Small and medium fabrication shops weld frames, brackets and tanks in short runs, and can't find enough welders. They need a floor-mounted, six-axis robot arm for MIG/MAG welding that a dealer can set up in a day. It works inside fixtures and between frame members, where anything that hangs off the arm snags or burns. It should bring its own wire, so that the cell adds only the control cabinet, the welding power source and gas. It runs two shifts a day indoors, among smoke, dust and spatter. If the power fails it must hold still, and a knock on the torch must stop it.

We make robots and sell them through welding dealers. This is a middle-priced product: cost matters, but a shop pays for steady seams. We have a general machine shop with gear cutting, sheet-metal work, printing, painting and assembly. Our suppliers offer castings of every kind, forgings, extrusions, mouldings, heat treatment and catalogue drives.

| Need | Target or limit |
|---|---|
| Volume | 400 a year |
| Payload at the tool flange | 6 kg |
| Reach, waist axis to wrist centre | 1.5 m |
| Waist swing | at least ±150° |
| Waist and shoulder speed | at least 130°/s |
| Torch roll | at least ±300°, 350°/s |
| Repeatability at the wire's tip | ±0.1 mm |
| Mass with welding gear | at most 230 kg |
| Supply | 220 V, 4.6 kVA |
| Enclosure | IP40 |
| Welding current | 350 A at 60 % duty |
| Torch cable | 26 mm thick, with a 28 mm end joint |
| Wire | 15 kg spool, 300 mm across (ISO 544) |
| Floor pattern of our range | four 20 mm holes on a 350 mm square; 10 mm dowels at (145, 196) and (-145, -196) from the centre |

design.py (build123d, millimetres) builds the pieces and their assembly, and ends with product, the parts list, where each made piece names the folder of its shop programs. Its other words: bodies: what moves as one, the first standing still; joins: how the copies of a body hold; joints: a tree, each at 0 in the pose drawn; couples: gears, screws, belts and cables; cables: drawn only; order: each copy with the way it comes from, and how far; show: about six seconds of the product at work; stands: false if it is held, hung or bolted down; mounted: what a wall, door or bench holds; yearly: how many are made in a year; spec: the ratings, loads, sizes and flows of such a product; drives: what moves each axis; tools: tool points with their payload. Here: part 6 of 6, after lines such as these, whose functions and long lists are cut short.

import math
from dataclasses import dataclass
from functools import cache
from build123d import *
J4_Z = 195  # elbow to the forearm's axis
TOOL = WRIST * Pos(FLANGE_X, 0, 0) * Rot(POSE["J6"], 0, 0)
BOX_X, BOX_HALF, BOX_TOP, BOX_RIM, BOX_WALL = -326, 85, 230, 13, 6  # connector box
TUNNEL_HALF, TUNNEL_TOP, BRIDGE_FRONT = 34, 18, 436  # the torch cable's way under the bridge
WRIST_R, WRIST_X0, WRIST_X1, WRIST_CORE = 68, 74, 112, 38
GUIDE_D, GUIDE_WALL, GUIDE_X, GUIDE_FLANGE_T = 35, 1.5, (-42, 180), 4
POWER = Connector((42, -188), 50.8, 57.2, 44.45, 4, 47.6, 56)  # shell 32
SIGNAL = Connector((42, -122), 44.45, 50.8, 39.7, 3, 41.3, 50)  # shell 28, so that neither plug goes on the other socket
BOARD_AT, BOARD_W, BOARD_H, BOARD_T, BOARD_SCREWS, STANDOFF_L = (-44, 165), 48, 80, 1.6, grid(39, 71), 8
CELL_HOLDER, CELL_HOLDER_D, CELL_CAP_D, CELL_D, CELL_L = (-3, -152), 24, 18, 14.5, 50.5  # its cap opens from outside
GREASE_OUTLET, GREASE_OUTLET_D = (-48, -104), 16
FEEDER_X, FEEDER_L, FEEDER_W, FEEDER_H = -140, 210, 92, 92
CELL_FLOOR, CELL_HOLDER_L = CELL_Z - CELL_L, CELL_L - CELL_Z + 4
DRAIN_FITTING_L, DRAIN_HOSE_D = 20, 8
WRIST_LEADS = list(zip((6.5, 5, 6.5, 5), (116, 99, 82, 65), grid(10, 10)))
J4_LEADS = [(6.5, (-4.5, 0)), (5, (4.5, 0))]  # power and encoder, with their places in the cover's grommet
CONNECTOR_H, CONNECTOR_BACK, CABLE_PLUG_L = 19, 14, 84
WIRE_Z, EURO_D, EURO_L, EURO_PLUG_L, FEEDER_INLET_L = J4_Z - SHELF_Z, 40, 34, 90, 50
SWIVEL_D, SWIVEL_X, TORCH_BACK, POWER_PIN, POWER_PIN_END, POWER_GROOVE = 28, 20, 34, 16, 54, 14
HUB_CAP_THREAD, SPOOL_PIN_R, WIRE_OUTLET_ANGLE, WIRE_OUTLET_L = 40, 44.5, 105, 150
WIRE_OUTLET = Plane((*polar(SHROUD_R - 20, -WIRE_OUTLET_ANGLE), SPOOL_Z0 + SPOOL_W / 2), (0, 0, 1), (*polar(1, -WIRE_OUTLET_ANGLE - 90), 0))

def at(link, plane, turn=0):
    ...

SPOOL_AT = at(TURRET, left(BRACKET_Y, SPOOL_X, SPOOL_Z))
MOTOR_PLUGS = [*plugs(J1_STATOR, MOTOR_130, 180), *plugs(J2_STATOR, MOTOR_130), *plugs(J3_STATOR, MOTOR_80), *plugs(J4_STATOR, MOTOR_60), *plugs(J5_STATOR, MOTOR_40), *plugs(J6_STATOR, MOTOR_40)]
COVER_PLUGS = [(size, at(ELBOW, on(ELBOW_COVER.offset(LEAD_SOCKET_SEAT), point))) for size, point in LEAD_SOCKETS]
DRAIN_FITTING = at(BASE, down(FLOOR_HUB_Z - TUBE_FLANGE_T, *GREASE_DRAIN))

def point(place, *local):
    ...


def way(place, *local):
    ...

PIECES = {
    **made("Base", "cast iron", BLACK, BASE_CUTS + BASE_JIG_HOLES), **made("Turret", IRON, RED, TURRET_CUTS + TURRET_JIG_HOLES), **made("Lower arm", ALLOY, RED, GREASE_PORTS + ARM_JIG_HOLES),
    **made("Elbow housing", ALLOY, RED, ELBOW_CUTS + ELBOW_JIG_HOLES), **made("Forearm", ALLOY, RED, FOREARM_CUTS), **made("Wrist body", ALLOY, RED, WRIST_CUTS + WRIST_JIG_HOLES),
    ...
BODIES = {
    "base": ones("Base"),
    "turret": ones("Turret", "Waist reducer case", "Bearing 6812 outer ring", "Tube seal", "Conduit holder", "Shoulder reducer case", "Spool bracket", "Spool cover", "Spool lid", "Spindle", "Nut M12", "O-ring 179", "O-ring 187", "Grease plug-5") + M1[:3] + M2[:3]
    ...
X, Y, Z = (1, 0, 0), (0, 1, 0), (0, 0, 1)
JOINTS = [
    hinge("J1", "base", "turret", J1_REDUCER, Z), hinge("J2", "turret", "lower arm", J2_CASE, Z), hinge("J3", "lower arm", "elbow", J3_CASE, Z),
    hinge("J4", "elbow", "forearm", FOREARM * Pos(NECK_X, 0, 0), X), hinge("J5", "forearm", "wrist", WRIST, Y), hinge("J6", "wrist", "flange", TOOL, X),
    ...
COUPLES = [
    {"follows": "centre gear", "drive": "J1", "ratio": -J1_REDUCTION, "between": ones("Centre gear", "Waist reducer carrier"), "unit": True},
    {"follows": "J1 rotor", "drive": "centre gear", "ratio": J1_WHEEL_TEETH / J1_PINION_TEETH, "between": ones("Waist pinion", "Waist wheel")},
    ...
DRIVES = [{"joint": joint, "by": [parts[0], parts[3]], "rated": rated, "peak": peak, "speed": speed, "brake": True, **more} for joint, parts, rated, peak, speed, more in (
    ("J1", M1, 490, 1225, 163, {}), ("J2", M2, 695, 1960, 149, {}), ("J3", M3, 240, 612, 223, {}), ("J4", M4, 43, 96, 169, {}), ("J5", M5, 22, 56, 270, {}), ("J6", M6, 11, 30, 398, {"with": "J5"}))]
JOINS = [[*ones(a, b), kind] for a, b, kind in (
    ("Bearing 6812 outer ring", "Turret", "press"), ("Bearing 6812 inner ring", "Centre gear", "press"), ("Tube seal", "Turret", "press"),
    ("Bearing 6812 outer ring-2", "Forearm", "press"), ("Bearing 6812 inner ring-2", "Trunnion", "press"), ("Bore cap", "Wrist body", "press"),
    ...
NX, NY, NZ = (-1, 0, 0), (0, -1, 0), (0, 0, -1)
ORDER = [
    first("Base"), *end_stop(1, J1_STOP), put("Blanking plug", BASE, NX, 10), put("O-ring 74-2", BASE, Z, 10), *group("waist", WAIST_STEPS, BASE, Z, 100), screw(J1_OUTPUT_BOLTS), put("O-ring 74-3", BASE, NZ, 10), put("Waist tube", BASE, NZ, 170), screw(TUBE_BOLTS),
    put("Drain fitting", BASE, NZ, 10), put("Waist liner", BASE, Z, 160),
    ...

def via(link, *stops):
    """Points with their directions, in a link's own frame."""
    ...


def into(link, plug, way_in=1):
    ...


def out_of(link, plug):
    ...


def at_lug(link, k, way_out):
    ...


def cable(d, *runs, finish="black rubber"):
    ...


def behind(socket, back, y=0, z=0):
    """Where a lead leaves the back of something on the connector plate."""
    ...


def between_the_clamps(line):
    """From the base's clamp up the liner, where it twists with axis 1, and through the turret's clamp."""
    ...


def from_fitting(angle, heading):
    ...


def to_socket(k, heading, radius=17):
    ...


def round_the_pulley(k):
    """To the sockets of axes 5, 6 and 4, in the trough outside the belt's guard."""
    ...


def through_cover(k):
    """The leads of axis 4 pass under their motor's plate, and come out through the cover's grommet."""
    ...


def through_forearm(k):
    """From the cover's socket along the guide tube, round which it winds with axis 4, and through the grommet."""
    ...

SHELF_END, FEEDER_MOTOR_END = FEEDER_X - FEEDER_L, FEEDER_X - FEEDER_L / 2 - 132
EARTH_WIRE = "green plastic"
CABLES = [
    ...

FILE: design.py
    cable(10, [["turret", point(at(SPOOL_AT, WIRE_OUTLET), 0, 0, WIRE_OUTLET_L), way(at(SPOOL_AT, WIRE_OUTLET), *Z)]], via("turret", ((-450, 210, 670), (-0.4, -1.0, 0.2)), ((-530, -100, 680), (-0.2, -1.0, 0.3)), ((-570, -390, 830), (0.2, -0.6, 1.0)), ((-480, -390, 1060), (0.5, 0.5, 1.0)), ((-360, -200, 1220), (0.9, 1.0, 0.7))),
          via("elbow", ((SHELF_END - FEEDER_INLET_L, 0, J4_Z), X))),
    cable(26, via("elbow", ((FEEDER_X + EURO_PLUG_L, 0, J4_Z), X), ((GUIDE_X[1], 0, J4_Z), X)), via("forearm", ((BRIDGE_FRONT, 0, 0), X), ((660, 0, 24), X)), via("wrist", ((WRIST_X0 + 10, 0, 0), X)), via("torch", ((SWIVEL_X, 0, 0), X))),
    cable(5.5, from_fitting(0, -10), to_socket(0, 0, 19)),
    cable(4, from_fitting(-50, -15), via("elbow", ((12, 70, 104), Y)), to_socket(1, 12)),
    *(cable(d, round_the_pulley(k)) for k, d in enumerate((4.5, 4) * 3)),
    cable(J4_LEADS[0][0], out_of("elbow", MOTOR_PLUGS[6]), via("elbow", ((17, 143, 105), (-0.8, 1, 0)), ((5, 161, 108), (-1, 0.9, 0.2))), through_cover(0), via("elbow", ((-90, 166, 139), (-0.1, -0.1, 1))), into("elbow", COVER_PLUGS[6])),
    cable(J4_LEADS[1][0], out_of("elbow", MOTOR_PLUGS[7]), via("elbow", ((22, 168, 107), (-1, 0.2, 0))), through_cover(1), via("elbow", ((-69, 185, 144), (0.2, 0.2, 1))), into("elbow", COVER_PLUGS[7])),
    cable(7.5, out_of("elbow", COVER_PLUGS[0]), via("elbow", ((-112, 122, 82), (0, 1, -0.9)), ((-80, 176, 30), (1, 0.2, -0.6))), into("elbow", MOTOR_PLUGS[4])),
    cable(5, out_of("elbow", COVER_PLUGS[1]), via("elbow", ((-87, 160, 84), (-0.2, 1, -0.7)), ((-97, 248, 22), (-0.7, 1, -0.7)), ((-80, 276, -3), (1, 0.1, -0.2))), into("elbow", MOTOR_PLUGS[5])),
    cable(WRIST_LEADS[0][0], through_forearm(0), into("forearm", MOTOR_PLUGS[8])),
    cable(WRIST_LEADS[1][0], through_forearm(1), via("forearm", ((300, 24, 42), (1, 0.5, 0)), ((340, 50, 44), Y), ((320, 70, 52), NX)), into("forearm", MOTOR_PLUGS[9])),
    cable(WRIST_LEADS[2][0], through_forearm(2), via("forearm", ((292, 12, 76), (1, 0.1, 0.4)), ((340, 0, 79), (1, -0.2, 0))), into("forearm", MOTOR_PLUGS[10])),
    cable(WRIST_LEADS[3][0], through_forearm(3), via("forearm", ((292, -12, 77), (1, -0.3, 0.3)), ((350, -40, 77), (1, -0.3, -0.2))), into("forearm", MOTOR_PLUGS[11])),
    cable(3, via("base", (behind(CELL_HOLDER, CELL_HOLDER_L), X), ((BOX_X + 61, -24, 161), (-0.3, -1, 0.2)), ((BOX_X + 36, -42, 184), (-1, -0.2, 0.9)), ((BOX_X + STANDOFF_L + BOARD_T + 6, -44, 197), NX)), finish="red plastic"),
    cable(5, via("base", ((BOX_X + STANDOFF_L + BOARD_T + 6, -44, 143), X), ((BOX_X + 46, 0, 120), (0, 1, -0.3)), (behind(SIGNAL.at, CONNECTOR_BACK, -4, -11), NX))),
    cable(3.5, at_lug("base", 1, 1), via("base", ((BOX_X + 34, 66, 134), (0.2, 0, 1)), (behind(POWER.at, CONNECTOR_BACK, 0, -11), NX)), finish=EARTH_WIRE),
    cable(3.5, via("base", (behind(POWER.at, CONNECTOR_BACK, 0, -16), X), ((-262, 58, 130), (0.7, 0, -1)), ((-232, 46, 96), (1, -0.5, 0))), at_lug("base", 2, -1), finish=EARTH_WIRE),
    cable(3.5, at_lug("base", 2, 1), via("base", ((-215, 24, 98), (0, -0.4, -1))), between_the_clamps("earth"), via("turret", ((-24, 11, 331), (-1, -1, 0.3)), ((-33, -48, 305), (-0.2, -1, -0.7))), at_lug("turret", 3, -1), finish=EARTH_WIRE),
    cable(3.5, at_lug("turret", 3, 1), via("turret", ((-35, -110, 283), (-0.5, 0.3, 1)), ((54, -108, 387), (0.6, 0.9, 1))), via("lower arm", ((-50, -160, -50), (1, 0, 0)), ((-8, -126, -42), (0.6, 1, 0.5))), at_lug("lower arm", 4, -1), finish=EARTH_WIRE),
    cable(DRAIN_HOSE_D, [["base", point(DRAIN_FITTING, 0, 0, DRAIN_FITTING_L), NZ]], via("base", ((-34, -42, 58), (-1, -0.2, 0)), ((-200, -52, 72), (-1, 0, 0.3)), (behind(GREASE_OUTLET, 24), NX)), finish="white plastic"),
]

product = {
    "name": "Six-axis hollow-wrist arc welding robot, 1.5 m, 6 kg",
    "yearly": 400,
    "pieces": PIECES, "bodies": BODIES, "joins": JOINS, "joints": JOINTS, "couples": COUPLES, "drives": DRIVES, "cables": CABLES, "order": ORDER,
    "tools": [{"on": "Tool flange-1", "at": point(TOOL, 0, 0, 0), "payload_kg": 6}],
    "show": [{"move": {"J1": -45, "J2": 22, "J3": 10, "J4": -44, "J5": 8, "J6": 90}, "seconds": 1.5},
             {"move": {"J1": -45, "J2": 34, "J3": 14, "J5": -4}, "seconds": 0.6},
             {"move": {"J1": -25, "J2": 30, "J3": 22, "J4": -34, "J6": 150, "spool": 40}, "seconds": 1, "steady": True},
             {"move": {"J1": -5, "J2": 34, "J3": 14, "J4": -54, "J6": 210, "spool": 80}, "seconds": 1, "steady": True},
             {"move": {"J1": 15, "J2": 10, "J3": -15, "J4": -110, "J5": -70, "J6": 300}, "seconds": 1.2},
             {"move": {"J1": 0, "J2": 0, "J3": 0, "J4": 0, "J5": 0, "J6": 0}, "seconds": 1.2}],
    "stands": False, "mounted": ["Base-1"],
    # 166 kg for the robot, and an estimate of 30 kg for spool, feeder, torch and their brackets
    # The gear rooms and the forearm's motor room are shut by seals and sealant; the robot as a whole is IP40
    "spec": {"grams": 196000, "volts": 220, "watts": 4600, "ip": 40},
}
